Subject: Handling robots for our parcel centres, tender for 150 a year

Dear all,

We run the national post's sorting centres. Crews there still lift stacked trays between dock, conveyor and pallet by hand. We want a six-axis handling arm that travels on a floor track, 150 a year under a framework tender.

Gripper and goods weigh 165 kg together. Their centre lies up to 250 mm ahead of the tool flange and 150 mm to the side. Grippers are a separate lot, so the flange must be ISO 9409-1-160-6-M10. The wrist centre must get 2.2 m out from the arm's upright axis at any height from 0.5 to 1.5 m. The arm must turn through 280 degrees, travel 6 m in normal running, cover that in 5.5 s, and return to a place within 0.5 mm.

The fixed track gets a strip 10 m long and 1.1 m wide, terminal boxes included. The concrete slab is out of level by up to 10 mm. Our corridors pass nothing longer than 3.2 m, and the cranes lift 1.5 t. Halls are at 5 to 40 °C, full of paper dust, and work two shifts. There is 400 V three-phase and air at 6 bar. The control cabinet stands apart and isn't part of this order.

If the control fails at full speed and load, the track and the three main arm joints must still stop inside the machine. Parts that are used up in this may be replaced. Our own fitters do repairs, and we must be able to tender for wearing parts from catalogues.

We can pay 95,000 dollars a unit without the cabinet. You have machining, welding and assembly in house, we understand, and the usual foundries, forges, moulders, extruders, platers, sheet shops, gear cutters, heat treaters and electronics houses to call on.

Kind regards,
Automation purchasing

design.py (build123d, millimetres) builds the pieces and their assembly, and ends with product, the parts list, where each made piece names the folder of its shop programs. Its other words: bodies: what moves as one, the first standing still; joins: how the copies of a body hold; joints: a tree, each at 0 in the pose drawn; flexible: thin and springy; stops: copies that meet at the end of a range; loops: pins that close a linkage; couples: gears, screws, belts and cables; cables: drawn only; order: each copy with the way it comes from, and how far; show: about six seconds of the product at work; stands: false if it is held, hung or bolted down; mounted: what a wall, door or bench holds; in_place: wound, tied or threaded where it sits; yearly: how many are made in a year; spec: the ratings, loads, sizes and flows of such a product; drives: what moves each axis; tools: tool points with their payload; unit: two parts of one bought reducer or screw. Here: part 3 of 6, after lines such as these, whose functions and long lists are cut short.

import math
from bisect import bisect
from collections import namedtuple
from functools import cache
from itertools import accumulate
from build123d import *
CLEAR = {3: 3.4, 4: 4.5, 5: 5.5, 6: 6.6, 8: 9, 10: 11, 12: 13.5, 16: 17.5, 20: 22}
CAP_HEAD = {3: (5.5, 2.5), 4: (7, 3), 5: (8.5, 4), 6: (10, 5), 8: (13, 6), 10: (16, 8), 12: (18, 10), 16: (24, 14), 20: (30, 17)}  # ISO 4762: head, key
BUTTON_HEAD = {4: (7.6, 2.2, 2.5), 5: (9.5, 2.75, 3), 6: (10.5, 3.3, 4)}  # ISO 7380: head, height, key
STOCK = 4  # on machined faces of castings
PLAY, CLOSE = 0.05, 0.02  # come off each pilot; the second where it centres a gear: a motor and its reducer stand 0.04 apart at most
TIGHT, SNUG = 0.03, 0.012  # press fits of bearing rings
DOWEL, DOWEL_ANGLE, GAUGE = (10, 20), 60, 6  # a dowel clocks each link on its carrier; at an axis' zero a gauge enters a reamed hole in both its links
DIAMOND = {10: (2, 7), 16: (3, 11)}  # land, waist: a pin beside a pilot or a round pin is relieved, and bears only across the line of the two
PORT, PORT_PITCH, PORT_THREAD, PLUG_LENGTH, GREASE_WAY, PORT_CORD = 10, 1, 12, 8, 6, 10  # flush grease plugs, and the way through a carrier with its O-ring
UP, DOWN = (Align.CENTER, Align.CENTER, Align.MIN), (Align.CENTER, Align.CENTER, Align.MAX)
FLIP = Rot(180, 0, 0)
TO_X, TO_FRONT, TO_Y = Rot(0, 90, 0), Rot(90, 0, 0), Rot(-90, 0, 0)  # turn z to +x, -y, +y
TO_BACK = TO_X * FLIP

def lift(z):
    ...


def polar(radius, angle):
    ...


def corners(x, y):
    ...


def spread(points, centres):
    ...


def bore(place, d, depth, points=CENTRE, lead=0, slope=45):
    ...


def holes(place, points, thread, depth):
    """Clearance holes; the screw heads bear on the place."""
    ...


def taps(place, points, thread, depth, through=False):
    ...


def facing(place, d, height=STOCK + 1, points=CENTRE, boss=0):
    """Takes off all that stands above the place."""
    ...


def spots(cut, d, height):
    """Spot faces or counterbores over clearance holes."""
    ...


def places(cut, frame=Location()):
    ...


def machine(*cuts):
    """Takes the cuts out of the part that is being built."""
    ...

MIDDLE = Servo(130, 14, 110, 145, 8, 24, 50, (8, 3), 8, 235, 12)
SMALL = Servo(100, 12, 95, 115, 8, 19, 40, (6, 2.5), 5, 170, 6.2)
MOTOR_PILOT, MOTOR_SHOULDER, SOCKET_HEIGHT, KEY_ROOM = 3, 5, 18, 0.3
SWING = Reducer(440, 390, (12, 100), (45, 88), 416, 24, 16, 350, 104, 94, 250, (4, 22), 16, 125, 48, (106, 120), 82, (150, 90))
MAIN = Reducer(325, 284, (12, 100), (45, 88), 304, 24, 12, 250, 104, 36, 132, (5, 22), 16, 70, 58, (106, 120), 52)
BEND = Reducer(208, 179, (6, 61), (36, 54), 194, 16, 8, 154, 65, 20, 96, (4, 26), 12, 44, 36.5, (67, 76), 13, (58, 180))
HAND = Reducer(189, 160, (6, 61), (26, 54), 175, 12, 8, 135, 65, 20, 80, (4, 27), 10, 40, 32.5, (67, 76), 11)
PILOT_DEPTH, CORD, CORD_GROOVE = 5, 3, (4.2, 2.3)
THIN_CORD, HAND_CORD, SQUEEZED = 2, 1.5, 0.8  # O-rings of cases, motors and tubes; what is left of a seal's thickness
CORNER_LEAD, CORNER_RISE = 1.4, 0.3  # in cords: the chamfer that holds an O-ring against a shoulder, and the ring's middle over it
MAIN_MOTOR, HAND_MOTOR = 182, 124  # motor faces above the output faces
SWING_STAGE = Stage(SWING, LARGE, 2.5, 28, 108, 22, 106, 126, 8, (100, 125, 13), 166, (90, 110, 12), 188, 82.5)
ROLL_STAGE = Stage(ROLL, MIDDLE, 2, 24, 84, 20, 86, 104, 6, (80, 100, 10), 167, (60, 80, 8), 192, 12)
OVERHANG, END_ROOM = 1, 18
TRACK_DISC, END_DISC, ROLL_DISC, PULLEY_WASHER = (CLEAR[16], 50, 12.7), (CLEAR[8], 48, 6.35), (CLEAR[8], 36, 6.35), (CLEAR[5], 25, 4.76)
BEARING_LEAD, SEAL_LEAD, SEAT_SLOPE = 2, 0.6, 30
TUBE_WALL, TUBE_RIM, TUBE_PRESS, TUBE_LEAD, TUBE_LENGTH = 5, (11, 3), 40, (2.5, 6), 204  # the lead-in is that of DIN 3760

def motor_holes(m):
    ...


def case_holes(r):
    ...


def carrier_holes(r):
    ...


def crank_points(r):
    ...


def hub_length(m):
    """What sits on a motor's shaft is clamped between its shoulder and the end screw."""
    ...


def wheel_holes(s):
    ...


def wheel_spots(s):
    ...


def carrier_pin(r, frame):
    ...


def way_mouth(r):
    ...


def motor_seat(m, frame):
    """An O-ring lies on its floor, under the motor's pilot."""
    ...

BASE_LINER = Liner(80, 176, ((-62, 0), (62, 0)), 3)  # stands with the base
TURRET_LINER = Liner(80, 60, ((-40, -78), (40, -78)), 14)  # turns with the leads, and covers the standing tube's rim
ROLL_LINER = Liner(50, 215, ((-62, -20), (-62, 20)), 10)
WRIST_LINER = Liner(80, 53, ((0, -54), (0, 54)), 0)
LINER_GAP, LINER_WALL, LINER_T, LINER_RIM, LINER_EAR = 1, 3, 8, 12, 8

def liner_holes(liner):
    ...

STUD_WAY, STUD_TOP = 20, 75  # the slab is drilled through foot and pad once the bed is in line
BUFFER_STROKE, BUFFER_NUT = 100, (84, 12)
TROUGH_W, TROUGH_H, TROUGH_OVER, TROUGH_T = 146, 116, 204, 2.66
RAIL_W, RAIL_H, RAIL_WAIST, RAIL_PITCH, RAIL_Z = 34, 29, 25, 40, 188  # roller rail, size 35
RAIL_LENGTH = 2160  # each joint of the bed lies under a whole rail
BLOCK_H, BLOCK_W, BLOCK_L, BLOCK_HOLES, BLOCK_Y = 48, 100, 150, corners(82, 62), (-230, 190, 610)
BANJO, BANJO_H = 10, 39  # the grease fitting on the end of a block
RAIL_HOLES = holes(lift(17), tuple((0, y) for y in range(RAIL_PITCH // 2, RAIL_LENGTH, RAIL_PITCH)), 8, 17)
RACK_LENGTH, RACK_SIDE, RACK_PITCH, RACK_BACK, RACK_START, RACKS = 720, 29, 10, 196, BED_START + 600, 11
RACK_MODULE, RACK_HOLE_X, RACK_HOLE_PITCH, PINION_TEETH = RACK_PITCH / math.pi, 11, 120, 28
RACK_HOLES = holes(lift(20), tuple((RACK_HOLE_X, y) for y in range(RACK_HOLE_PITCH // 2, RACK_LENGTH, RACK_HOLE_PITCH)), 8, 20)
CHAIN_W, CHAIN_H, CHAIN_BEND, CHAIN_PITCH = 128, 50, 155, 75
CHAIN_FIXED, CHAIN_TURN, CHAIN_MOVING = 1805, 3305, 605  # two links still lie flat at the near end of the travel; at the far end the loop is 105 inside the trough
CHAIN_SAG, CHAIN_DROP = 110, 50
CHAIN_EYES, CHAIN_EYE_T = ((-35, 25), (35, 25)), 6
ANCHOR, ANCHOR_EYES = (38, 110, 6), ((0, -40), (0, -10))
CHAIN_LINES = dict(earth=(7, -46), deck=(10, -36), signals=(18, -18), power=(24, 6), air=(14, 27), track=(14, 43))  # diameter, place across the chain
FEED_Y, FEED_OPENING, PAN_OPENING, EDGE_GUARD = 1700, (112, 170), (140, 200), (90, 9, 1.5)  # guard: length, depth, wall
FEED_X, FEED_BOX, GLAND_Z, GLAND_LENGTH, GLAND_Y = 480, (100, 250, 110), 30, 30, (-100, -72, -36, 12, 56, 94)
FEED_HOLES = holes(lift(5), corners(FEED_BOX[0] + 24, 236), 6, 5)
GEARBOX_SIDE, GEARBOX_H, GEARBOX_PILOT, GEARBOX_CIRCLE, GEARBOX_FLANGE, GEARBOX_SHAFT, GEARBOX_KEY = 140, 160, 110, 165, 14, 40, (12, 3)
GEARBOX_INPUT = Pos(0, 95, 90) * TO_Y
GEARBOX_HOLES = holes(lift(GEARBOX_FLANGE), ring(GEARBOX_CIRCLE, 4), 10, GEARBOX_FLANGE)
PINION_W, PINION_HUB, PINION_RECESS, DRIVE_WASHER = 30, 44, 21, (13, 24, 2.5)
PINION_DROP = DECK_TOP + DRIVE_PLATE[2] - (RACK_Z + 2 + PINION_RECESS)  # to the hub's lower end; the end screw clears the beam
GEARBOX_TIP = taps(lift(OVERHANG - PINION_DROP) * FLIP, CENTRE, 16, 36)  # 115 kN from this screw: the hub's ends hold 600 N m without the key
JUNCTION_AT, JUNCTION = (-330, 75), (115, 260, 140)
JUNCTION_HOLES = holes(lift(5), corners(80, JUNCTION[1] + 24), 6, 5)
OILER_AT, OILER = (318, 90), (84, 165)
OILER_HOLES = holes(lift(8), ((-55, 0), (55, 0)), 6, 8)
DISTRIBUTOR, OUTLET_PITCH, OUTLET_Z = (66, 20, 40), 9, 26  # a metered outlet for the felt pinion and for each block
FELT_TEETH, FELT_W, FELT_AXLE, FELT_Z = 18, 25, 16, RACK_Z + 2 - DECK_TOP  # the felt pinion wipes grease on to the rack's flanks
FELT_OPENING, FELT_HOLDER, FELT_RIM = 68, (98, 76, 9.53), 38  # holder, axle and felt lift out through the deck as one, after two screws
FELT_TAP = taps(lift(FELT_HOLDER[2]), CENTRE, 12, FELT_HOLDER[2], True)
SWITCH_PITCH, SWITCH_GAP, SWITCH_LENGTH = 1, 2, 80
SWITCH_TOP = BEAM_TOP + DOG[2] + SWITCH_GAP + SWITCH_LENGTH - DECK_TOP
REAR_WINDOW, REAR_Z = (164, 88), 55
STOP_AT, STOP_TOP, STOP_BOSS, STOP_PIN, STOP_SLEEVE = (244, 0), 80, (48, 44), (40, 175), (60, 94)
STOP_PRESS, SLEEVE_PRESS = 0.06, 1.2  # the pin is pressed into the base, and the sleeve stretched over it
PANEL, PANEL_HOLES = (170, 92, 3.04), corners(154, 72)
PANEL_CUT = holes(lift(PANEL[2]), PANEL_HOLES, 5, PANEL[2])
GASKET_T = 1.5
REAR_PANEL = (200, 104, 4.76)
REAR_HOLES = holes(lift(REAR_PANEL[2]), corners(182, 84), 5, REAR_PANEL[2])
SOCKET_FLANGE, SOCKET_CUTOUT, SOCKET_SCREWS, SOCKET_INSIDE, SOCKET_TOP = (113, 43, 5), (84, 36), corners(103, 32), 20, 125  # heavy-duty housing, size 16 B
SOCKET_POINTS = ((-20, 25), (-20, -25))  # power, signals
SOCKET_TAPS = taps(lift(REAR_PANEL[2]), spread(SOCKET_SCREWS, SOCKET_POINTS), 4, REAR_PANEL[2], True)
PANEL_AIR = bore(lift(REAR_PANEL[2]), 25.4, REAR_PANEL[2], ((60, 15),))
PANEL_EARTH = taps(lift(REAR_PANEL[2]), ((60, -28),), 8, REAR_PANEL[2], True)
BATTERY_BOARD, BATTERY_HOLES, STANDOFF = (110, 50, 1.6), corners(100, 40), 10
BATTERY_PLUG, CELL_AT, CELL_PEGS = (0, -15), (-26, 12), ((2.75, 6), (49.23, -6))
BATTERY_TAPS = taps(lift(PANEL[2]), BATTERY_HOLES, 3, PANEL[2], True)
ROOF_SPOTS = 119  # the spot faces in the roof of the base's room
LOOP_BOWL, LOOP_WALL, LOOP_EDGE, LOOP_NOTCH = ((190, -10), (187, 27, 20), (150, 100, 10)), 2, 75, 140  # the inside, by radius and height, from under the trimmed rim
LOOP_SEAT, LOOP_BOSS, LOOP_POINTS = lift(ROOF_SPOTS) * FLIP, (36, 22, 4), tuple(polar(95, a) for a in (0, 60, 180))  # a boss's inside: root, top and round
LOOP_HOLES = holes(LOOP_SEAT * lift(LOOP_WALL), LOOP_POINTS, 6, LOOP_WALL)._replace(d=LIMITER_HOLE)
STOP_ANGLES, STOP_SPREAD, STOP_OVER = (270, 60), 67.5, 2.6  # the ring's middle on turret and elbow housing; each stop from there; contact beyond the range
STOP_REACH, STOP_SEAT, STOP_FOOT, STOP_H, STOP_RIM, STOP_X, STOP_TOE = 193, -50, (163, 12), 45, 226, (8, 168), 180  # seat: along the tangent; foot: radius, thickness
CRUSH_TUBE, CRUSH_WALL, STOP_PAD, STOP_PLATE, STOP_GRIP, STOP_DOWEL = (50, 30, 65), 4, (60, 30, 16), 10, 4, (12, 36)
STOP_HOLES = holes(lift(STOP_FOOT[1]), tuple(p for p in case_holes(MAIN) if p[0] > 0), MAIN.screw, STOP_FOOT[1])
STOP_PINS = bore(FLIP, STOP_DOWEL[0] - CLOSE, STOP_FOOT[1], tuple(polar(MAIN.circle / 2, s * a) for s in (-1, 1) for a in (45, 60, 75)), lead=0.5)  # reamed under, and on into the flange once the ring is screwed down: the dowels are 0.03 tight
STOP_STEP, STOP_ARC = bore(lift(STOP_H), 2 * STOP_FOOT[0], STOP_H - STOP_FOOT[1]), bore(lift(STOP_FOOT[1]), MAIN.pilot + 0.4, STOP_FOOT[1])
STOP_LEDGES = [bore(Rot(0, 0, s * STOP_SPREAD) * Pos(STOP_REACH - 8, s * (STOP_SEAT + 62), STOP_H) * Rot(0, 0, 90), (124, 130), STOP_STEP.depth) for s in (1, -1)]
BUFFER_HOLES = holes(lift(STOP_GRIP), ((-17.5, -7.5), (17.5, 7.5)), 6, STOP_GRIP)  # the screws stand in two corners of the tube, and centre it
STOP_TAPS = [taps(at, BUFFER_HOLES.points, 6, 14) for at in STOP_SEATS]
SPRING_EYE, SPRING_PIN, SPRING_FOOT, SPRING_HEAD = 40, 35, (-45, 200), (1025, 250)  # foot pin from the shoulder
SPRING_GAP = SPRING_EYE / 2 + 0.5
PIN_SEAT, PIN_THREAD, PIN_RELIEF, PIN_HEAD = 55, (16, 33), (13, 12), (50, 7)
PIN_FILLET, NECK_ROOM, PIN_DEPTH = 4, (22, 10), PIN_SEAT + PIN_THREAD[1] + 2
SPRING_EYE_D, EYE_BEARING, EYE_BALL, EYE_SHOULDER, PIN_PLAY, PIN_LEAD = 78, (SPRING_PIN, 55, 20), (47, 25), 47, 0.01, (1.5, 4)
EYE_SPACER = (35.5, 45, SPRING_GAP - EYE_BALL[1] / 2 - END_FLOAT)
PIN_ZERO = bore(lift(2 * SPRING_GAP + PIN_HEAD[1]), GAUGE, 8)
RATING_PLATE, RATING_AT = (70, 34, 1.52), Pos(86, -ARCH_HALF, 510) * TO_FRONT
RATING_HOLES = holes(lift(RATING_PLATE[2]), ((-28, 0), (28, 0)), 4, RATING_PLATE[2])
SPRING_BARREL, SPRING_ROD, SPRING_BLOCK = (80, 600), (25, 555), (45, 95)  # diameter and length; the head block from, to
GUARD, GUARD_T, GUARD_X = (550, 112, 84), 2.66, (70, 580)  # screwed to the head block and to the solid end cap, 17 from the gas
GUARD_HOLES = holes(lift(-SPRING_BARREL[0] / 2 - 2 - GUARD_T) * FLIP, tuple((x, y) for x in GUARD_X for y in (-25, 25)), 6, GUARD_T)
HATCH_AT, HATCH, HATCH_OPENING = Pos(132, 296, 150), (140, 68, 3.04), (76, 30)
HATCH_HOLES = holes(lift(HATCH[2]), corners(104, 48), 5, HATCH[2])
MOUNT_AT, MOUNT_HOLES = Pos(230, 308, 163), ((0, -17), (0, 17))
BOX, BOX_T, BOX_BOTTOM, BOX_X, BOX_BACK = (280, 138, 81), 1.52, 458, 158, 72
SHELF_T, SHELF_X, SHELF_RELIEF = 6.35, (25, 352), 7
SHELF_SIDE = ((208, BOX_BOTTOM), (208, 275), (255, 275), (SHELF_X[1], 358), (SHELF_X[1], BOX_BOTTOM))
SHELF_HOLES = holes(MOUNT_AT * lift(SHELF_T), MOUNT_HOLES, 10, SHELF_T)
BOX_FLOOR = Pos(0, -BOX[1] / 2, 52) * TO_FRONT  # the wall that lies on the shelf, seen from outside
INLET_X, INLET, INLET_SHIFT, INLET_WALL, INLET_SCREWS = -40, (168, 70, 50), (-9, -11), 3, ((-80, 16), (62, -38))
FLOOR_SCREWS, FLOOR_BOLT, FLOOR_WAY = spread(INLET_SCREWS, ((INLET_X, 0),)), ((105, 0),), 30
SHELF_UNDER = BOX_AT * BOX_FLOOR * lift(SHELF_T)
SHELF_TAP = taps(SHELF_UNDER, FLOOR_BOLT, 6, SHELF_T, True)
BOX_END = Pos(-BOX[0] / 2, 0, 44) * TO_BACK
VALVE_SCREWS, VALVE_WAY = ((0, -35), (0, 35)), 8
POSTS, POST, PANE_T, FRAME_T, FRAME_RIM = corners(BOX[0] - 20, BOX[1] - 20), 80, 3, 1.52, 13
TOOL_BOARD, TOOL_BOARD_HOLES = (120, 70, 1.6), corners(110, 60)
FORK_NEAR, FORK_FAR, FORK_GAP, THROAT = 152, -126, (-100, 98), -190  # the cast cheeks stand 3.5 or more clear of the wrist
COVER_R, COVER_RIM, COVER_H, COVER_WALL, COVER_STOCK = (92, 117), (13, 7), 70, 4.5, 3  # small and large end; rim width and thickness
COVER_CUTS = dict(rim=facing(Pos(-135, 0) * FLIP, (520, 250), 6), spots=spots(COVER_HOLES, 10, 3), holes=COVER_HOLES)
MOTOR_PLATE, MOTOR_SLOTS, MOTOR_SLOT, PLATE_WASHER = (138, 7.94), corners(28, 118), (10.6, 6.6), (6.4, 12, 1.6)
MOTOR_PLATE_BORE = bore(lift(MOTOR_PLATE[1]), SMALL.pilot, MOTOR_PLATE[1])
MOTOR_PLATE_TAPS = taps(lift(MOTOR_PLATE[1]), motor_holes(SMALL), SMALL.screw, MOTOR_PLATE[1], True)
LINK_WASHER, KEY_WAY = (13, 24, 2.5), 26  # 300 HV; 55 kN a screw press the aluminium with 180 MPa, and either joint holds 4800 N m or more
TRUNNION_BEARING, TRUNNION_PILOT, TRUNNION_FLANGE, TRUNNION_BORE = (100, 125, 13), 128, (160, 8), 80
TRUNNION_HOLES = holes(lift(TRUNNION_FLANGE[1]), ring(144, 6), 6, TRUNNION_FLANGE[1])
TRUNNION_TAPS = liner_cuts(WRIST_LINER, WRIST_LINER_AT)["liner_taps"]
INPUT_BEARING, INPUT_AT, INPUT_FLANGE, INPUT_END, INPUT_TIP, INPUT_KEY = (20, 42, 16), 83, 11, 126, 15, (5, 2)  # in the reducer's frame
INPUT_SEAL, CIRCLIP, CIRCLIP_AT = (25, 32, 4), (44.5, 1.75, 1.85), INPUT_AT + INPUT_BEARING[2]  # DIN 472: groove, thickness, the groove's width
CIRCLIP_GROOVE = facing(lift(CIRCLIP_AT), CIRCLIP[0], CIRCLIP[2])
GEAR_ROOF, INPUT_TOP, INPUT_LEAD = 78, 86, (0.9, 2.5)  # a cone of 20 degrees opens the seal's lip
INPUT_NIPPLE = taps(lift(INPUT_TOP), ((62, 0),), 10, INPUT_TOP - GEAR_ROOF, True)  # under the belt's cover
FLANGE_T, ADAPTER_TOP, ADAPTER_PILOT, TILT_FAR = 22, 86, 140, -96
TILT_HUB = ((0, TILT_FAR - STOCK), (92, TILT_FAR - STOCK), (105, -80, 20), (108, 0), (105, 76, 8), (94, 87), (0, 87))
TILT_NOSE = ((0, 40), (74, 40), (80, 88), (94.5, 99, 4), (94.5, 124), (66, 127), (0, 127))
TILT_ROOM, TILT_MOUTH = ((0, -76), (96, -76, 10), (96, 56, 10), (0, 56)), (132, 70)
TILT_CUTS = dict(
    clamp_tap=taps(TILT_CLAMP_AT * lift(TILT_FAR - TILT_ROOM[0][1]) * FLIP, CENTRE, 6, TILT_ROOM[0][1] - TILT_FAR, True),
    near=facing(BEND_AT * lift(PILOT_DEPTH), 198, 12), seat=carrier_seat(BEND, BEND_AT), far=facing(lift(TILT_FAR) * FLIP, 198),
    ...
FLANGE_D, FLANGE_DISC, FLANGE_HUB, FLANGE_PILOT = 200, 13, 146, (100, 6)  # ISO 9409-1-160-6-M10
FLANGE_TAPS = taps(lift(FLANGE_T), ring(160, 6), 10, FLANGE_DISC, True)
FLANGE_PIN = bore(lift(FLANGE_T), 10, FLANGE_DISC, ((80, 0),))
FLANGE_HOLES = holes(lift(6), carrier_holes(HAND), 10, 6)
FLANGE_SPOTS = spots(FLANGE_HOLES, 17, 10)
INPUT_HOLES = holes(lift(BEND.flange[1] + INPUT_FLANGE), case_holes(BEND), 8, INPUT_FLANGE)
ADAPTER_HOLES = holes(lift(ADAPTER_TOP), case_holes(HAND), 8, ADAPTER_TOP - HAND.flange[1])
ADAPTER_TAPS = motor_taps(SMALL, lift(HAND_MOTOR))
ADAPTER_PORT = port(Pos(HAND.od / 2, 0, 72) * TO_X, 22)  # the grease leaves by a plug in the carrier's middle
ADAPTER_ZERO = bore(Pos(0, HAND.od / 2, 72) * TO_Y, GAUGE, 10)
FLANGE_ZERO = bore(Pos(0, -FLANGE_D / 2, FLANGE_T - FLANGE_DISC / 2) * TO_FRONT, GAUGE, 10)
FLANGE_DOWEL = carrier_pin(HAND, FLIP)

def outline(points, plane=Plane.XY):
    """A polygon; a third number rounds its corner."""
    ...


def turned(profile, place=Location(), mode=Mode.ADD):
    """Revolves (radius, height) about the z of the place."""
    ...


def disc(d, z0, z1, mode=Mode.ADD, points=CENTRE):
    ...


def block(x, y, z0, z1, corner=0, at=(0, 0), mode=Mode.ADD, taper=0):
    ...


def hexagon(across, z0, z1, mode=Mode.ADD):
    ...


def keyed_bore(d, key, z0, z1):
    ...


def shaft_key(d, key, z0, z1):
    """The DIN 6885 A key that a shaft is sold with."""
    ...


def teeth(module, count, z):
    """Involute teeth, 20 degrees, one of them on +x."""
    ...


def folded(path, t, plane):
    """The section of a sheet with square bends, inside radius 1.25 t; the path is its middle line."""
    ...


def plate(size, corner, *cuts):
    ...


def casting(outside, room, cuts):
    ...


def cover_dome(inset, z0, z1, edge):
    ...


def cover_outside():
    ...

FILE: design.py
@cache
def cover_room():
    return cover_dome(COVER_RIM[0] + COVER_WALL - 0.5, -COVER_STOCK, COVER_H - COVER_WALL, 34 - COVER_WALL)


def make_wrist_cover():
    return casting(cover_outside(), cover_room(), COVER_CUTS)


@cache
def tilt_outside():
    with BuildPart() as part:
        turned(TILT_HUB, Rot(0, 0, 180))
        turned(TILT_NOSE, TO_X)
    return part.part


@cache
def tilt_room():
    with BuildPart() as part:
        turned(TILT_ROOM, Rot(0, 0, 180))
        turned(((0, TILT_MOUTH[1]), (TILT_MOUTH[0] / 2, TILT_MOUTH[1]), (TILT_MOUTH[0] / 2, 135), (0, 135)), TO_X)
        disc(TILT_CUTS["way"].d - 2 * STOCK, TILT_FAR - 10, 0)
    return part.part


def make_tilt_housing():
    return casting(tilt_outside(), tilt_room(), TILT_CUTS)


# ---------------------------------------------------------------- turned pieces of the arm

def wheel(s):
    with BuildPart() as part:
        extrude(teeth(s.module, s.wheel, 0), s.width, dir=(0, 0, 1))
        machine(bore(FLIP, s.seat, s.width, lead=0.5), wheel_holes(s), wheel_spots(s))
    return part.part


def pinion_hub(s):
    return s.module * (s.pinion - 2.5) - 3


def pinion(s):
    with BuildPart() as part:
        extrude(teeth(s.module, s.pinion, 0), s.width + 2, dir=(0, 0, 1))
        disc(pinion_hub(s), 0, hub_length(s.servo))
        keyed_bore(s.servo.shaft, s.servo.key, 0, hub_length(s.servo))
        machine(bore(lift(hub_length(s.servo)), s.servo.shaft, 1, lead=0.5))
    return part.part


def make_swing_wheel():
    return wheel(SWING_STAGE)


def make_swing_pinion():
    return pinion(SWING_STAGE)


def make_roll_wheel():
    return wheel(ROLL_STAGE)


def make_roll_pinion():
    return pinion(ROLL_STAGE)


def round_piece(profile, *cuts):
    """profile: the outside from the bottom up, and the bore from the bottom up."""
    outside, inside = profile
    with BuildPart() as part:
        turned((*outside, *inside[::-1]))
        machine(*cuts)
    return part.part


def tube_profile(s):
    """Its foot is pressed into the carrier's bore, and the link traps its rim on an O-ring; the seal runs on the thinner, ground end."""
    r, foot, (rim, t), (drop, lead), end = s.seal[0] / 2, s.reducer.bore / 2, TUBE_RIM, TUBE_LEAD, TUBE_LENGTH
    return (((foot + rim, 0), (foot + rim, t), (foot + 0.02, t), (foot + 0.02, TUBE_PRESS), (foot - 1, TUBE_PRESS + 2), (r, TUBE_PRESS + 2), (r, end - lead), (r - drop, end)),
            ((r - TUBE_WALL + 1, 0), (r - TUBE_WALL, 1), (r - TUBE_WALL, end - 1), (r - TUBE_WALL + 1, end)))


def make_swing_tube():
    return round_piece(tube_profile(SWING_STAGE))


def make_roll_tube():
    return round_piece(tube_profile(ROLL_STAGE))


def gear_reach(r):
    return r.crank + r.gear + 2.5


def gear_room(r):
    """The bore that centres a wrist reducer's case and clears its spur gears."""
    z, seat, lead = r.flange[1], r.pilot / 2, CORNER_LEAD * HAND_CORD
    return (seat + lead, z), (seat, z + lead), (seat, r.case[1] + 1), (gear_reach(r), r.case[1] + 1), (gear_reach(r), GEAR_ROOF)


def input_cover_profile():
    z, top, seat, seal, cup = BEND.flange[1], CIRCLIP_AT + 6, (INPUT_BEARING[1] - SNUG) / 2, INPUT_SEAL[1] / 2, gear_reach(BEND) + 5
    return (((BEND.od / 2, z), (BEND.od / 2, z + INPUT_FLANGE), (cup, z + INPUT_FLANGE), (cup, INPUT_TOP), (seat + 7, INPUT_TOP), (seat + 7, top)),
            (*gear_room(BEND), (seal + SEAL_LEAD, GEAR_ROOF), (seal, GEAR_ROOF + 1), (seal, INPUT_AT), (seat, INPUT_AT), (seat, top - 0.5), (seat + 0.5, top)))


def make_input_cover():
    return round_piece(input_cover_profile(), INPUT_HOLES, CIRCLIP_GROOVE, INPUT_NIPPLE)


def adapter_profile():
    pilot, seat, way, floor = (ADAPTER_PILOT - PLAY) / 2, SMALL.pilot / 2, 20, HAND_MOTOR - MOTOR_PILOT - SQUEEZED * THIN_CORD
    return (((HAND.od / 2, HAND.flange[1]), (HAND.od / 2, ADAPTER_TOP), (pilot, ADAPTER_TOP), (pilot, HAND_MOTOR - 1), (pilot - 1, HAND_MOTOR)),
            (*gear_room(HAND), (way, GEAR_ROOF), (way, floor), (seat, floor), (seat, HAND_MOTOR - 0.5), (seat + 0.5, HAND_MOTOR)))


def make_motor_adapter():
    return round_piece(adapter_profile(), ADAPTER_HOLES, ADAPTER_TAPS, ADAPTER_PORT, ADAPTER_ZERO)


def trunnion_profile():
    """The journal slides into its bearing, and floats there: the reducer locates the wrist."""
    shoulder, journal, pilot, way = FORK_FAR - TILT_FAR + 0.5, (TRUNNION_BEARING[0] - CLOSE) / 2, (TRUNNION_PILOT - PLAY) / 2, TRUNNION_BORE / 2
    end, (d, t) = shoulder - TRUNNION_BEARING[2], TRUNNION_FLANGE
    return (((journal - 1, end), (journal, end + 1), (journal, shoulder), (journal + 4, shoulder), (journal + 4, shoulder + 4), (pilot - 1, shoulder + 4), (pilot, shoulder + 5), (pilot, 0), (d / 2, 0), (d / 2, t)),
            ((way + 2, end), (way, end + 2), (way, t - 2), (way + 2, t)))


def make_trunnion():
    return round_piece(trunnion_profile(), TRUNNION_HOLES, TRUNNION_TAPS)


def flange_profile():
    seat, (pilot, deep), rim = HAND.carrier / 2, FLANGE_PILOT, FLANGE_D / 2
    return (((FLANGE_HUB / 2, -4), (FLANGE_HUB / 2, FLANGE_T - FLANGE_DISC), (rim, FLANGE_T - FLANGE_DISC), (rim, FLANGE_T - 1), (rim - 1, FLANGE_T)),
            ((seat + 0.5, -4), (seat, -3.5), (seat, 0), (12, 0), (12, FLANGE_T - deep), (pilot / 2, FLANGE_T - deep), (pilot / 2, FLANGE_T - 0.5), (pilot / 2 + 0.5, FLANGE_T)))


def make_tool_flange():
    return round_piece(flange_profile(), FLANGE_HOLES, FLANGE_SPOTS, FLANGE_TAPS, FLANGE_PIN, FLANGE_DOWEL, FLANGE_ZERO)


def make_pivot_pin():
    (thread, length), (root, relief), (drop, lead), shank, top = PIN_THREAD, PIN_RELIEF, PIN_LEAD, (SPRING_PIN - PIN_PLAY) / 2, 2 * SPRING_GAP
    with BuildPart() as part:
        turned(((0, -length), (root / 2, -length), (thread / 2, 2 - length), (thread / 2, -relief), (root / 2, (thread - root) / 2 - relief, PIN_FILLET),
                (root / 2, 0, PIN_FILLET), (shank - drop, 0), (shank, lead), (shank, PIN_SEAT + top), (0, PIN_SEAT + top)), lift(-PIN_SEAT))
        hexagon(PIN_HEAD[0], top, top + PIN_HEAD[1])
        machine(PIN_ZERO)
    return part.part


def make_eye_spacer():
    return sleeve(*EYE_SPACER)


def stop_pin_profile():
    r, length = (STOP_PIN[0] + STOP_PRESS) / 2, STOP_PIN[1]
    return (r - 1, 0), (r, 3), (r, length - 1), (r - 1, length)


def make_stop_pin():
    return round_piece((stop_pin_profile(), ((0, 0), (0, STOP_PIN[1]))))


def stop_outline():
    (near, far), corner = STOP_X, polar(STOP_RIM, STOP_SPREAD - 10)
    with BuildSketch() as sketch:
        with BuildLine():
            heel = RadiusArc((far, math.sqrt(STOP_RIM ** 2 - far ** 2)), corner, -STOP_RIM)
            Polyline(corner, (near, STOP_TOE), (near, 0), (far, 0), heel @ 0)
        make_face()
        mirror(about=Plane.XZ)
        Circle(MAIN.pilot / 2 - STOCK, mode=Mode.SUBTRACT)
    return sketch.sketch


def make_stop_block():
    with BuildPart() as part:
        extrude(stop_outline(), STOP_H)
        machine(STOP_STEP, STOP_ARC, *STOP_LEDGES, STOP_HOLES, STOP_PINS, *STOP_TAPS)
    return part.part


def make_crush_tube():
    x, y, length = CRUSH_TUBE
    with BuildPart() as part:
        block(x, y, 0, length)
        block(x - 2 * CRUSH_WALL, y - 2 * CRUSH_WALL, 0, length, mode=Mode.SUBTRACT)
    return part.part


def lined(liner):
    outside, rim = liner.bore / 2 - LINER_GAP, liner.bore / 2 + LINER_RIM
    way = outside - LINER_WALL
    with BuildPart() as part:
        with BuildSketch():
            for ear in liner.ears:
                SlotCenterPoint(Vector(ear) * 0.75, ear, 2 * LINER_EAR)
            Circle(rim - 5, mode=Mode.SUBTRACT)
        extrude(amount=LINER_T)
        turned(((way, -liner.length, 2), (outside, -liner.length, 0.8), (outside, 0), (rim, 0), (rim, LINER_T, 4), (way, LINER_T, 10)))
        disc(2 * LINER_EAR, -liner.foot, LINER_T, points=liner.ears)
        machine(liner_holes(liner))
    return part.part


def make_base_liner():
    return lined(BASE_LINER)


def loop_room():
    """The inside of the loop's liner; z = 0 on the deck."""
    (root, top, corner), foot, roof, seat = LOOP_BOSS, LOOP_BOWL[0][1], LOOP_BOWL[-1][1], LOOP_HOLES.place.position.Z
    with BuildPart() as part:
        turned(((0, foot), *LOOP_BOWL, (0, roof)))
        with Locations(*(p.position for p in places(LOOP_HOLES))):
            Cone(root / 2, top / 2, seat - roof, align=DOWN)
        fillet(part.edges(Select.LAST).filter_by(GeomType.CIRCLE), corner)
    return part.part


def make_loop_liner():
    with BuildPart() as part:
        add(loop_room())
        offset(amount=LOOP_WALL)
        add(loop_room(), mode=Mode.SUBTRACT)
        split(bisect_by=Plane.XY.offset(LINER_GAP))
        split(bisect_by=Plane.XZ.offset(-LOOP_EDGE))
        with BuildSketch():
            SlotCenterPoint((0, LOOP_EDGE), (0, 0), LOOP_NOTCH)
        extrude(amount=ROOF_SPOTS, mode=Mode.SUBTRACT)
        machine(LOOP_HOLES)
    return part.part


def make_turret_liner():
    return lined(TURRET_LINER)


def make_roll_liner():
    return lined(ROLL_LINER)


def make_wrist_liner():
    return lined(WRIST_LINER)


# ---------------------------------------------------------------- sheet pieces and boards of the arm

def make_rating_plate():
    return plate(RATING_PLATE, 3, RATING_HOLES)


def make_track_end_disc():
    return sleeve(*TRACK_DISC)


def make_end_disc():
    return sleeve(*END_DISC)


def make_roll_end_disc():
    return sleeve(*ROLL_DISC)


def make_pulley_washer():
    return sleeve(*PULLEY_WASHER)


def make_base_cover():
    return plate(PANEL, 5, PANEL_CUT, BATTERY_TAPS)


def make_socket_panel():
    with BuildPart() as part:
        add(plate(REAR_PANEL, 5, REAR_HOLES, SOCKET_TAPS, PANEL_AIR, PANEL_EARTH))
        for at in SOCKET_POINTS:
            block(*SOCKET_CUTOUT, 0, REAR_PANEL[2], 3, at, Mode.SUBTRACT)
    return part.part


def make_panel_gasket():
    with BuildPart() as part:
        add(plate((*REAR_PANEL[:2], GASKET_T), 5, REAR_HOLES))
        block(*REAR_WINDOW, 0, GASKET_T, 8, mode=Mode.SUBTRACT)
    return part.part


def make_gear_hatch():
    return plate(HATCH, 10, HATCH_HOLES)


def make_hatch_gasket():
    return plate((*HATCH[:2], GASKET_T), 10, HATCH_HOLES, bore(lift(GASKET_T), HATCH_OPENING, GASKET_T))


def motor_plate_outline():
    with BuildSketch() as sketch:
        Circle(MOTOR_PLATE[0] / 2)
        with Locations(*MOTOR_SLOTS):  # the slots tension the belt
            SlotOverall(*MOTOR_SLOT, mode=Mode.SUBTRACT)
    return sketch.sketch


def make_motor_plate():
    with BuildPart() as part:
        extrude(motor_plate_outline(), MOTOR_PLATE[1])
        machine(MOTOR_PLATE_BORE, MOTOR_PLATE_TAPS)
    return part.part


def make_spring_guard():
    half, low = (GUARD[1] - GUARD_T) / 2, GUARD_HOLES.place.position.Z + GUARD_T / 2
    with BuildPart() as part:
        extrude(folded(((-half, low + GUARD[2]), (-half, low), (half, low), (half, low + GUARD[2])), GUARD_T, Plane.YZ.offset(SPRING_BLOCK[0])), GUARD[0])
        machine(GUARD_HOLES)
    return part.part


def make_box_bracket():
    y, z = BOX_BOTTOM - SHELF_T / 2, MOUNT_AT.position.Z + SHELF_T / 2
    with BuildPart() as part:
        extrude(folded(((y, BOX_BACK), (y, z), (SHELF_SIDE[1][1], z)), SHELF_T, Plane.YZ.offset(SHELF_SIDE[0][0])), SHELF_X[1] - SHELF_SIDE[0][0])
        extrude(outline(SHELF_SIDE), 200, mode=Mode.INTERSECT)
        edge = z - 1.75 * SHELF_T - SHELF_RELIEF
        extrude(outline(((SHELF_X[0], BOX_BACK), (SHELF_X[1], BOX_BACK), (SHELF_X[1], edge), (SHELF_X[0], edge)), Plane.XZ.offset(-BOX_BOTTOM)), SHELF_T)
        machine(SHELF_HOLES, holes(SHELF_UNDER, FLOOR_SCREWS, 6, SHELF_T), SHELF_TAP, bore(SHELF_UNDER, FLOOR_WAY, SHELF_T, ((INLET_X, 0),)))
    return part.part


def make_elbow_box():
    x, y, zone = (BOX[0] - BOX_T) / 2, (BOX[1] - BOX_T) / 2, 2.25 * BOX_T
    with BuildPart() as part:
        for half, other, plane in ((x, y, Plane.XZ), (y, x, Plane.YZ)):
            extrude(folded(((-half, BOX[2]), (-half, BOX_T / 2), (half, BOX_T / 2), (half, BOX[2])), BOX_T, plane), other - zone, both=True)
        machine(holes(lift(BOX_T), POSTS, 4, BOX_T), holes(lift(BOX_T), TOOL_BOARD_HOLES, 3, BOX_T), holes(BOX_FLOOR, FLOOR_SCREWS + FLOOR_BOLT, 6, BOX_T),
                bore(BOX_FLOOR, FLOOR_WAY, BOX_T, ((INLET_X, 0),)), holes(BOX_END, VALVE_SCREWS, 6, BOX_T), bore(BOX_END, VALVE_WAY, BOX_T))
    return part.part


def make_box_pane():
    return plate((*BOX[:2], PANE_T), 3, holes(lift(PANE_T), POSTS, 4, PANE_T))


def make_box_frame():
    with BuildPart() as part:
        with BuildSketch():
            RectangleRounded(*BOX[:2], 3)
            RectangleRounded(BOX[0] - 2 * FRAME_RIM, BOX[1] - 2 * FRAME_RIM, 6, mode=Mode.SUBTRACT)
        extrude(amount=FRAME_T)
        machine(holes(lift(FRAME_T), POSTS, 4, FRAME_T))
    return part.part


def make_battery_board():
    return plate(BATTERY_BOARD, 0, bore(lift(BATTERY_BOARD[2]), 3.2, BATTERY_BOARD[2], BATTERY_HOLES),
                 bore(lift(BATTERY_BOARD[2]), 2.64, BATTERY_BOARD[2], spread(CELL_PEGS, (CELL_AT,))))


def make_tool_board():
    return plate(TOOL_BOARD, 0, bore(lift(TOOL_BOARD[2]), 3.2, TOOL_BOARD[2], TOOL_BOARD_HOLES))


# ---------------------------------------------------------------- bought parts

@cache
def cap_screw(d, length):
    head, key = CAP_HEAD[d]
    with BuildPart() as part:
        turned(((0, -length), (d / 2 - 0.5, -length), (d / 2, 0.5 - length), (d / 2, 0), (head / 2, 0), (head / 2, 0.9 * d), (head / 2 - 0.1 * d, d), (0, d)))
        hexagon(key, 0.45 * d, d, Mode.SUBTRACT)
    return part.part


@cache
def button_screw(d, length):
    head, height, key = BUTTON_HEAD[d]
    with BuildPart() as part:
        turned(((0, -length), (d / 2, -length), (d / 2, 0), (head / 2, 0), (head / 2, 0.2 * height), (0.4 * head, 0.7 * height), (0.25 * head, height), (0, height)))
        hexagon(key, 0.3 * height, height, Mode.SUBTRACT)
    return part.part


@cache
def hex_bolt(d, length):
    with BuildPart() as part:
        disc(d, -length, 0)
        hexagon(1.5 * d, 0, 0.625 * d)
    return part.part


@cache
def nut(d, across, height):
    with BuildPart() as part:
        hexagon(across, 0, height)
        disc(d, 0, height, Mode.SUBTRACT)
    return part.part


@cache
def sleeve(inside, outside, width):
    with BuildPart() as part:
        disc(outside, 0, width)
        disc(inside, 0, width, Mode.SUBTRACT)
    return part.part


def inner_ring(d, od, width):
    with BuildPart() as part:
        add(sleeve(d, d + 0.35 * (od - d), width))
        with Locations(lift(width / 2)):
            Torus((d + od) / 4, 0.15 * (od - d) + 0.05, mode=Mode.SUBTRACT)
    return part.part


def outer_ring(d, od, width):
    with BuildPart() as part:
        add(sleeve(d + 0.35 * (od - d) + 0.06, od, width))
        with Locations(lift(width / 2)):
            Torus((d + od) / 4, 0.15 * (od - d))
    return part.part


def shaft_seal(d, od, width):
    """DIN 3760 A; the lip faces the grease at z = 0."""
    r, h = d / 2, (od - d) / 2
    with BuildPart() as part:
        turned([(r + a * h, b * width) for a, b in ((1, 0), (1, 1), (0.25, 1), (0, 0.3), (0, 0.2), (0.25, 0.05), (0.38, 0.15), (0.38, 0.72), (0.75, 0.72), (0.75, 0))])
    return part.part

@cache
def buffer(d, height, stud, length):
    """A threaded body with its lock nut, and the rod with its head, run out."""
    (nut_d, nut_t), head = BUFFER_NUT, height - 14
    front = head - BUFFER_STROKE - 2
    with BuildPart() as part:
        turned(((0, -length), (stud / 2, -length), (stud / 2, 0), (nut_d / 2, 0), (nut_d / 2, nut_t), (stud / 2, nut_t), (stud / 2, front),
                (d / 4, front), (d / 4, head), (d / 2, head), (d / 2, height, 2), (0, height)))
    return part.part


def make_stop_buffer():
    """The pad and the steel plate that it is bonded to, as one."""
    top = STOP_PLATE + STOP_PAD[2]
    with BuildPart() as part:
        block(*STOP_PAD[:2], 0, top, 2)
        chamfer(part.edges().group_by(Axis.Z)[-1], 1)
        machine(BUFFER_HOLES, spots(BUFFER_HOLES, 11, top - STOP_GRIP))
    return part.part


@cache
def dowel(d, length):
    with BuildPart() as part:
        disc(d, 0, length)
        chamfer(part.edges().filter_by(GeomType.CIRCLE), d / 10)
    return part.part


def diamond_pin(d, length):
    """A round shank, and a head whose two lands lie on y."""
    land, waist = (width / 2 for width in DIAMOND[d])
    r, head, lead, shank = d / 2, (d - PLAY) / 2, d / 10, length / 2
    edge = math.sqrt(head ** 2 - land ** 2)
    tip = edge * waist / (waist - land)
    with BuildPart() as part:
        turned(((0, shank), (head, shank), (head, length - lead), (head - lead, length), (0, length)))
        extrude(outline(((waist, 0), (0, tip), (-waist, 0), (0, -tip))), length, mode=Mode.INTERSECT)
        turned(((0, 0), (r - lead, 0), (r, lead), (r, shank), (0, shank)))
    return part.part


def make_anchor_stud():
    with BuildPart() as part:
        disc(16, 0, STUD_TOP)
        chamfer(part.edges().group_by(Axis.Z)[-1], 1.5)
    return part.part


def make_grease_nipple():
    with BuildPart() as part:
        turned(((0, -7), (5, -7), (5, 0), (2.5, 3), (2.2, 6), (3.25, 8), (2, 10.5), (0, 10.5)))
        hexagon(12, 0, 3)
    return part.part


def make_drain_plug():
    with BuildPart() as part:
        turned(((0, -12), (8, -12), (8, 0), (10.5, 0), (10.5, 3), (0, 3)))
        hexagon(8, -4.5, 3, Mode.SUBTRACT)
    return part.part


def make_hole_plug():
    r = KEY_WAY / 2
    with BuildPart() as part:
        turned(((0, 0), (r - 3, 0), (r - 3, -9), *spread(((r - 0.5, 0), (r + 0.4, 2.5)), ((0, -9), (0, -6), (0, -3))), (r - 0.5, 0), (r + 1.5, 0), (r + 1, 1.5), (0, 1.5)))
    return part.part


def make_port_plug():
    with BuildPart() as part:
        disc(PORT, -PLUG_LENGTH, 0)
        hexagon(5, -4, 0, Mode.SUBTRACT)
    return part.part


def make_stud_standoff():
    with BuildPart() as part:
        hexagon(5.5, 0, STANDOFF)
        disc(3, -3, 0)
        disc(3, 3, STANDOFF, Mode.SUBTRACT)
    return part.part


def rail_section(play, y):
    w, n, h = RAIL_W / 2 + play, RAIL_WAIST / 2 + play, RAIL_H
    half = ((w, 0), (w, 0.45 * h), (n, 0.58 * h), (n, 0.68 * h), (w, 0.8 * h), (w, 0.95 * h + play), (w - 0.05 * h, h + play))
    return outline((*half, *((-u, v) for u, v in half[::-1])), Plane.XZ.offset(-y))


def make_rail():
    with BuildPart() as part:
        extrude(rail_section(0, 0), -RAIL_LENGTH)
        machine(RAIL_HOLES, spots(RAIL_HOLES, 14, 12))
    return part.part


def make_guide_block():
    with BuildPart() as part:
        block(68, 106, 7.5, BLOCK_H)
        block(BLOCK_W, 106, BLOCK_H - 18, BLOCK_H)
        block(66, BLOCK_L, 7.5, BLOCK_H - 2)
        turned(((0, 0), (BANJO / 2, 0), (BANJO / 2, BANJO), (0, BANJO)), Pos(0, BLOCK_L / 2, BANJO_H) * TO_Y)
        extrude(rail_section(0.15, 0), BLOCK_L, both=True, mode=Mode.SUBTRACT)
        disc(10, BLOCK_H - 18, BLOCK_H, Mode.SUBTRACT, BLOCK_HOLES)
    return part.part


def make_rack():
    slope, root = math.tan(math.radians(20)) * RACK_MODULE, RACK_SIDE - 2.25 * RACK_MODULE
    tooth = ((root, -RACK_PITCH / 4 - 1.25 * slope), (RACK_SIDE, slope - RACK_PITCH / 4), (RACK_SIDE, RACK_PITCH / 4 - slope), (root, RACK_PITCH / 4 + 1.25 * slope))
    with BuildPart() as part:
        extrude(outline(((0, 0), (root, 0), *spread(tooth, [(0, y) for y in range(RACK_PITCH // 2, RACK_LENGTH, RACK_PITCH)]), (root, RACK_LENGTH), (0, RACK_LENGTH))), RACK_SIDE)
        machine(RACK_HOLES, spots(RACK_HOLES, 14, 9))
    return part.part


def make_track_pinion():
    with BuildPart() as part:
        extrude(teeth(RACK_MODULE, PINION_TEETH, -PINION_RECESS), PINION_W, dir=(0, 0, 1))
        disc(62, 0, PINION_HUB)
        disc(TRACK_DISC[1] + 2, -PINION_RECESS, 0, Mode.SUBTRACT)
        keyed_bore(GEARBOX_SHAFT, GEARBOX_KEY, 0, PINION_HUB)
    return part.part


def make_felt_pinion():
    """On its plain bush; z as on the deck."""
    with BuildPart() as part:
        extrude(teeth(RACK_MODULE, FELT_TEETH, FELT_Z), FELT_W, dir=(0, 0, 1))
        disc(FELT_AXLE + 8, FELT_Z, -0.3)
        disc(FELT_AXLE, FELT_Z, 0, Mode.SUBTRACT)
    return part.part


def make_felt_axle():
    """A shoulder screw, drilled from its hose nipple to the felt."""
    r, stud, head, top = (FELT_AXLE - 0.06) / 2, FELT_TAP.d / 2, FELT_Z - 0.05, FELT_HOLDER[2]
    with BuildPart() as part:
        turned(((0, head - 4), (r + 4, head - 4), (r + 4, head), (r, head), (r, 0), (stud, 0), (stud, top), (3, top), (3, top + 8), (0, top + 8)))
        hexagon(6, head - 4, head + 2, Mode.SUBTRACT)
        disc(3, FELT_Z + 8, top + 8, Mode.SUBTRACT)
        machine(bore(Pos(r, 0, FELT_Z + FELT_W / 2) * TO_X, 2, 2 * r))
    return part.part


def make_gearbox_case():
    with BuildPart() as part:
        block(GEARBOX_SIDE, GEARBOX_SIDE, 0, GEARBOX_FLANGE, 8)
        disc(GEARBOX_PILOT - PLAY, -30, 0)
        disc(124, 0, 50)
        block(96, 96, 50, GEARBOX_H - 8, 12)
        disc(80, 50, GEARBOX_H)
        with BuildSketch(Plane(GEARBOX_INPUT)):
            RectangleRounded(MIDDLE.side, MIDDLE.side, 10)
        extrude(amount=-22)
        turned(((0, -50), (42, -50), (48, -22), (0, -22)), GEARBOX_INPUT)
        disc(50.06, -30, 120, Mode.SUBTRACT)
        disc(86, 64, 100, Mode.SUBTRACT)
        turned(((0, -40), (23.5, -40), (23.5, -26), (0, -26)), GEARBOX_INPUT, Mode.SUBTRACT)
        machine(GEARBOX_HOLES, motor_seat(MIDDLE, GEARBOX_INPUT), bore(GEARBOX_INPUT, 8, 22, motor_holes(MIDDLE)), bore(GEARBOX_INPUT, 40.06, 58))
    return part.part


def make_gearbox_output():
    with BuildPart() as part:
        disc(50, PINION_HUB - PINION_DROP, 119)
        disc(84, 64.1, 81.7)  # crown wheel
        disc(GEARBOX_SHAFT - 0.02, OVERHANG - PINION_DROP, 0)
        shaft_key(GEARBOX_SHAFT, GEARBOX_KEY, 2 - PINION_DROP, PINION_HUB - 2 - PINION_DROP)
        machine(GEARBOX_TIP)
    return part.part


def make_gearbox_input():
    with BuildPart() as part:
        disc(40, -52.5, -MOTOR_SHOULDER)
        disc(46, -39.9, -26.1)
        extrude(teeth(1, 14, -68), 16, dir=(0, 0, 1))
        keyed_bore(MIDDLE.shaft, MIDDLE.key, -MIDDLE.reach - 1, 0)
    return part.part


def make_energy_chain():
    """Two strands of side links with inner and outer bars; z = 0 under the lower run."""
    low, axis, end, strand = CHAIN_H / 2, CHAIN_H / 2 + CHAIN_BEND, 2 * CHAIN_BEND - CHAIN_DROP, 12
    joints = [(y, low) for y in range(CHAIN_FIXED, CHAIN_TURN, CHAIN_PITCH)]
    joints += spread([polar(CHAIN_BEND, a) for a in range(-90, 90, 30)], ((CHAIN_TURN, axis),))
    span = CHAIN_TURN - CHAIN_MOVING - 2 * CHAIN_PITCH
    run = [(y, math.pi * min((CHAIN_TURN - y) / span, 1)) for y in range(CHAIN_TURN, CHAIN_MOVING - 1, -CHAIN_PITCH)]
    joints += [(y, axis + CHAIN_BEND - CHAIN_DROP * math.sin(along / 2) ** 2 - CHAIN_SAG * math.sin(along) ** 2) for y, along in run]
    links = [Pos((a[0] + b[0]) / 2, (a[1] + b[1]) / 2) * Rot(0, 0, math.degrees(math.atan2(b[1] - a[1], b[0] - a[0]))) for a, b in zip(joints, joints[1:])]
    edge = ((-CHAIN_PITCH / 2 + 3, low - 6), (-CHAIN_PITCH / 2 + 7, low), (CHAIN_PITCH / 2 - 7, low))
    side = [tuple((link * Pos(u, s * v)).position)[:2] for s in (1, -1) for link in links[::s] for u, v in edge[::s]]
    with BuildPart() as part:
        with BuildSketch(Plane.YZ.offset(strand - CHAIN_W / 2)):
            with Locations(*(link * Pos(0, s * (low - 6)) for link in links[1:-1] for s in (1, -1))):
                Rectangle(CHAIN_PITCH - 25, 4)
            with Locations((CHAIN_MOVING + 26, end + CHAIN_EYE_T / 2)):
                Rectangle(24, CHAIN_EYE_T)
        extrude(amount=CHAIN_W - 2 * strand, clean=False)
        band = Face(Wire.make_polygon([(CHAIN_W / 2 - strand, y, z) for y, z in side]))
        extrude([band, band.moved(Pos(strand - CHAIN_W, 0))], strand, dir=(1, 0, 0), clean=False)
        disc(CLEAR[6], end, end + CHAIN_EYE_T, Mode.SUBTRACT, spread(CHAIN_EYES, ((0, CHAIN_MOVING),)))
    return part.part


def make_chain_anchor():
    return plate(ANCHOR, 12, taps(lift(ANCHOR[2]), ANCHOR_EYES, 6, ANCHOR[2], True))


def make_edge_guard():
    """The sheet's edge lies on y = 0."""
    length, depth, wall = EDGE_GUARD
    half = ((0, TROUGH_T / 2), (depth, TROUGH_T / 2), (depth, TROUGH_T / 2 + wall), (-2 * wall, TROUGH_T / 2 + wall, 2.5))
    with BuildPart() as part:
        extrude(outline((*half, *((y, -z, *r) for y, z, *r in half[::-1])), Plane.YZ), length / 2, both=True)
    return part.part


def gland(place, d):
    """A cable gland for a lead of this diameter, on the wall of the box that is being built."""
    across = 2 * round(0.6 * d + 7)
    with BuildSketch(Plane(place)) as flats:
        RegularPolygon(across / 2, 6, major_radius=False)
    extrude(flats.sketch, 6)
    turned(((0, 0), (across / 2 - 1, 0), (across / 2 - 1, GLAND_LENGTH, 5), (0, GLAND_LENGTH)), place)


def make_feed_box():
    x, y, z = FEED_BOX
    with BuildPart() as part:
        block(x, y, 0, z - 20, 8)
        block(x + 4, y + 4, z - 20, z, 10)
        chamfer(part.edges().group_by(Axis.Z)[-1], 3)
        block(x + 44, y + 2, 0, 5, 8)
        for (d, _), at in zip(CHAIN_LINES.values(), GLAND_Y):
            for side, out in ((-1, TO_BACK), (1, TO_X)):  # toward the chain, and toward the cabinet
                gland(Pos(side * x / 2, at, GLAND_Z) * out, d)
        machine(FEED_HOLES)
    return part.part


def make_junction_box():
    x, y, z = JUNCTION
    with BuildPart() as part:
        block(x - 4, y - 4, 0, z - 22, 8)
        block(x, y, z - 22, z, 10)
        chamfer(part.edges().group_by(Axis.Z)[-1], 3)
        block(x - 12, y + 44, 0, 5, 8)
        for side, out in ((1, TO_Y), (-1, TO_FRONT)):  # cable glands
            turned(((0, 0), (14, 0), (14, 18), (9, 26), (0, 26)), Pos(0, side * (y / 2 - 2), 60) * out)
        machine(JUNCTION_HOLES)
    return part.part


def make_lubricator():
    d, h = OILER
    with BuildPart() as part:
        block(130, 60, 0, 8, 10)
        block(d, d, 0, 60, 12)
        block(DISTRIBUTOR[0], 2 * DISTRIBUTOR[1], 8, DISTRIBUTOR[2], at=(0, d / 2))
        turned(((0, 60), (d / 2 - 4, 60), (d / 2 - 4, h - 20), (d / 2, h - 20), (d / 2, h, 8), (0, h)))
        machine(OILER_HOLES)
    return part.part


def make_proximity_switch():
    with BuildPart() as part:
        disc(12, SWITCH_TOP - SWITCH_LENGTH, SWITCH_TOP)
        hexagon(17, 0, 4)
    return part.part


@cache
def motor_case(m):
    notch = motor_holes(m)[0][0] - CAP_HEAD[m.screw][0] / 2 - 2
    with BuildPart() as part:
        block(m.side, m.side, 0, m.flange, 0.12 * m.side)
        with BuildSketch():
            Rectangle(m.side, m.side)
            with Locations(*corners(2 * notch + m.side, 2 * notch + m.side)):  # flutes for the key
                RectangleRounded(m.side, m.side, 6, mode=Mode.SUBTRACT)
        extrude(amount=0.64 * m.length)
        disc(0.92 * m.side, 0, 0.86 * m.length)
        turned(((0, -MOTOR_PILOT), (m.pilot / 2 - 0.5, -MOTOR_PILOT), ((m.pilot - CLOSE) / 2, 0.5 - MOTOR_PILOT), ((m.pilot - CLOSE) / 2, 0), (0, 0)))
        block(SOCKET_HEIGHT * m.side / 100, 0.22 * m.side, 0.2 * m.length, 0.36 * m.length, 3, at=(m.side * (0.5 + SOCKET_HEIGHT / 200), 0))  # one socket: power, brake, encoder
        disc(0.84 * m.side, 0.12 * m.length, 0.81 * m.length, Mode.SUBTRACT)
        disc(m.shaft + 6.06, -MOTOR_PILOT, m.length, Mode.SUBTRACT)
        disc(0.1 * m.side, 0.36 * m.length - 10, 0.36 * m.length, Mode.SUBTRACT, (tuple(motor_socket(m).position)[:2],))
        machine(holes(lift(m.flange), motor_holes(m), m.screw, m.flange))
    return part.part


def motor_socket(m):
    return Pos(m.side * (0.5 + SOCKET_HEIGHT / 200), 0, 0.36 * m.length)


@cache
def motor_plug(m):
    r = 0.08 * m.side
    with BuildPart() as part:
        turned(((0, -8), (0.05 * m.side, -8), (0.05 * m.side, 0), (r, 0), (r, 1.5 * r), (0.7 * r, 2.5 * r), (0, 2.5 * r)))
    return part.part


@cache
def motor_stator(m):
    with BuildPart() as part:
        disc(0.84 * m.side, 0.2 * m.length, 0.54 * m.length)
        disc(0.76 * m.side, 0.14 * m.length, 0.6 * m.length)
        disc(0.5 * m.side, 0, m.length, Mode.SUBTRACT)
    return part.part


@cache
def motor_brake(m):
    with BuildPart() as part:
        disc(0.74 * m.side, 0.7 * m.length, 0.81 * m.length)
        disc(0.64 * m.side, 0.66 * m.length, 0.7 * m.length)
        disc(m.shaft + 7, 0, m.length, Mode.SUBTRACT)
    return part.part


@cache
def motor_encoder(m):
    with BuildPart() as part:
        turned(((m.shaft / 2 + 3.5, 0.86 * m.length), (0.38 * m.side, 0.86 * m.length), (0.36 * m.side, m.length, 6), (0, m.length), (0, 0.93 * m.length), (m.shaft / 2 + 3.5, 0.93 * m.length)))
    return part.part


@cache
def motor_rotor(m):
    r = m.shaft / 2 - 0.01
    with BuildPart() as part:
        turned(((0, -m.reach), (r - 1, -m.reach), (r, 1 - m.reach), (r, 0), (0, 0)))
        disc(m.shaft + 6, -MOTOR_SHOULDER, 0.92 * m.length)
        disc(m.shaft + 14, 0.12 * m.length + 0.2, 0.66 * m.length - 0.2)
        disc(0.5 * m.side - 2, 0.2 * m.length, 0.54 * m.length)
        shaft_key(m.shaft, m.key, 3 - m.reach, -MOTOR_SHOULDER - 3)
        disc(m.tip, -m.reach, 3 * m.tip - m.reach, Mode.SUBTRACT)
    return part.part


@cache
def reducer_case(r):
    pilot, inside, (c0, c1), (f0, f1) = (r.pilot - CLOSE) / 2, r.carrier / 2 + 0.03, r.case, r.flange
    with BuildPart() as part:
        turned(((inside + 8, c0), (pilot - 1, c0), (pilot, c0 + 1), (pilot, f0), (r.od / 2 - 1, f0), (r.od / 2, f0 + 1), (r.od / 2, f1), (pilot, f1), (pilot, c1 - 1), (pilot - 1, c1), (inside, c1), (inside, c0 + 10), (inside + 8, c0 + 10)))
        disc(r.screw if r is SWING else CLEAR[r.screw], f0, f1, Mode.SUBTRACT, case_holes(r))
        if r is MAIN:
            machine(STOP_PINS._replace(place=lift(f0) * FLIP, depth=STOP_DOWEL[1] - STOP_FOOT[1] + 2))
    return part.part


@cache
def reducer_seal(r):
    with BuildPart() as part:
        turned([(r.carrier / 2 + a, r.case[0] + b) for a, b in ((8.03, 0), (8.03, 10), (1, 10), (-1, 8), (-1, 3), (1, 0))])  # the lip presses on the carrier
    return part.part


def cord_circle(r):
    """Round the grease way in an open carrier, inside its screws; round the rim of the others, against water."""
    return r.out_circle - 49 if r is MAIN else r.carrier - 17


@cache
def reducer_carrier(r):
    rim = (r.carrier - PLAY) / 2
    with BuildPart() as part:
        turned(((0, 0), (rim - 1, 0), (rim, 1), (rim, r.length), (0, r.length)))
        disc(r.bore, 12 if r in (BEND, HAND) else 0, r.length, Mode.SUBTRACT)
        disc(DOWEL[0], 0, DOWEL[1] / 2, Mode.SUBTRACT, carrier_pin(r, Location()).points)
        if r is HAND:
            disc(16, 0, 12, Mode.SUBTRACT)  # for the drain plug
        if r.way:
            machine(facing(way_mouth(r), GREASE_WAY, r.length), facing(way_mouth(r), PORT_CORD + 2 * THIN_CORD, SQUEEZED * THIN_CORD))
        for d, od, width in (s.bearing for s in (SWING_STAGE, ROLL_STAGE) if s.reducer is r):
            machine(bore(lift(r.length), od + CLOSE, width, lead=0.5), bore(lift(r.length), (d + od) / 2, width + 1))
            disc(r.bore + 2 * TUBE_RIM[0] + 1, 0, TUBE_RIM[1], Mode.SUBTRACT)
            machine(bore(lift(TUBE_RIM[1]) * FLIP, r.bore, 5, lead=CORNER_LEAD * THIN_CORD))
        disc(0.5 * r.gear, 0.4 * r.length, r.length, Mode.SUBTRACT, crank_points(r))
        disc(r.out_screw, 0, 2 * r.out_screw + 2, Mode.SUBTRACT, carrier_holes(r))
        add(sleeve(cord_circle(r) - CORD_GROOVE[0], cord_circle(r) + CORD_GROOVE[0], CORD_GROOVE[1]), mode=Mode.SUBTRACT)
    return part.part


@cache
def reducer_crank(r):
    """A crankshaft with its spur gear and circlip."""
    count, (z0, z1) = int(r.gear), r.gears
    with BuildPart() as part:
        extrude(outline([polar(r.gear - 2.5 * (k % 2), 180 * k / count) for k in range(2 * count)], Plane.XY.offset(z0)), z1 - z0)
        disc(1.1 * r.gear, z1 - 2, z1, Mode.SUBTRACT)
        disc(0.65 * r.gear, z1 - 2, z1 - 1)
        disc(0.5 * r.gear, 0.4 * r.length, z1)
    return part.part


@cache
def cord_ring(inside, cord=THIN_CORD):
    with BuildPart() as part:
        Torus((inside + cord) / 2, cord / 2)
    return part.part


def o_ring(r):
    return cord_ring(cord_circle(r) - CORD, CORD)


INTERNAL_CIRCLIP_T = 1.75  # ring thickness
INTERNAL_CIRCLIP_LUG = 5.9  # height of the lugs, across the ring
INTERNAL_CIRCLIP_B = 4.1  # ring's width opposite the gap
INTERNAL_CIRCLIP_HOLE = 2.5  # plier holes
INTERNAL_CIRCLIP_GROOVE = 44.5  # groove diameter
INTERNAL_CIRCLIP_GAP = 7.1  # gap between the lugs, fitted


def make_internal_circlip_ring():
    outer = INTERNAL_CIRCLIP_GROOVE / 2  # it presses on the groove's floor
    reach, across = outer - INTERNAL_CIRCLIP_LUG + INTERNAL_CIRCLIP_HOLE, INTERNAL_CIRCLIP_GAP / 2 + INTERNAL_CIRCLIP_HOLE  # a plier hole from the middle of the ring, and of the gap
    turn = math.asin(across / reach)
    with BuildPart() as ring:
        with BuildSketch() as flat:
            Circle(outer + INTERNAL_CIRCLIP_B)
            with Locations((0, -0.2 * INTERNAL_CIRCLIP_B)):
                Circle(outer - 0.8 * INTERNAL_CIRCLIP_B, mode=Mode.SUBTRACT)  # off centre: the ring thins towards its lugs
            with Locations(Location((0, 0, 0), (0, 0, math.degrees(turn)))):
                with Locations((-INTERNAL_CIRCLIP_GAP / 4, -outer)):
                    Rectangle(2 * INTERNAL_CIRCLIP_HOLE + INTERNAL_CIRCLIP_GAP / 2, 2 * INTERNAL_CIRCLIP_LUG)
            mirror(about=Plane.YZ)
            Circle(outer, mode=Mode.INTERSECT)
            Rectangle(INTERNAL_CIRCLIP_GAP, 2 * outer, align=(Align.CENTER, Align.MAX), mode=Mode.SUBTRACT)
            fillet(flat.vertices(), 0.2 * INTERNAL_CIRCLIP_B)
            with Locations(*[(side * across, -reach * math.cos(turn)) for side in (-1, 1)]):
                Circle(INTERNAL_CIRCLIP_HOLE / 2, mode=Mode.SUBTRACT)  # for the pliers
        extrude(amount=INTERNAL_CIRCLIP_T)
    return ring.part


RING_TERMINAL_BARE_HOLE = 8.4  # hole in the palm
RING_TERMINAL_BARE_B = 13  # palm width
RING_TERMINAL_BARE_T = 2.0  # palm thickness
RING_TERMINAL_BARE_L = 30  # length overall
RING_TERMINAL_BARE_TUBE = 7.5  # tube diameter
RING_TERMINAL_BARE_INNER = 5.5  # tube bore
RING_TERMINAL_BARE_BARREL = 11  # tube length for the crimp
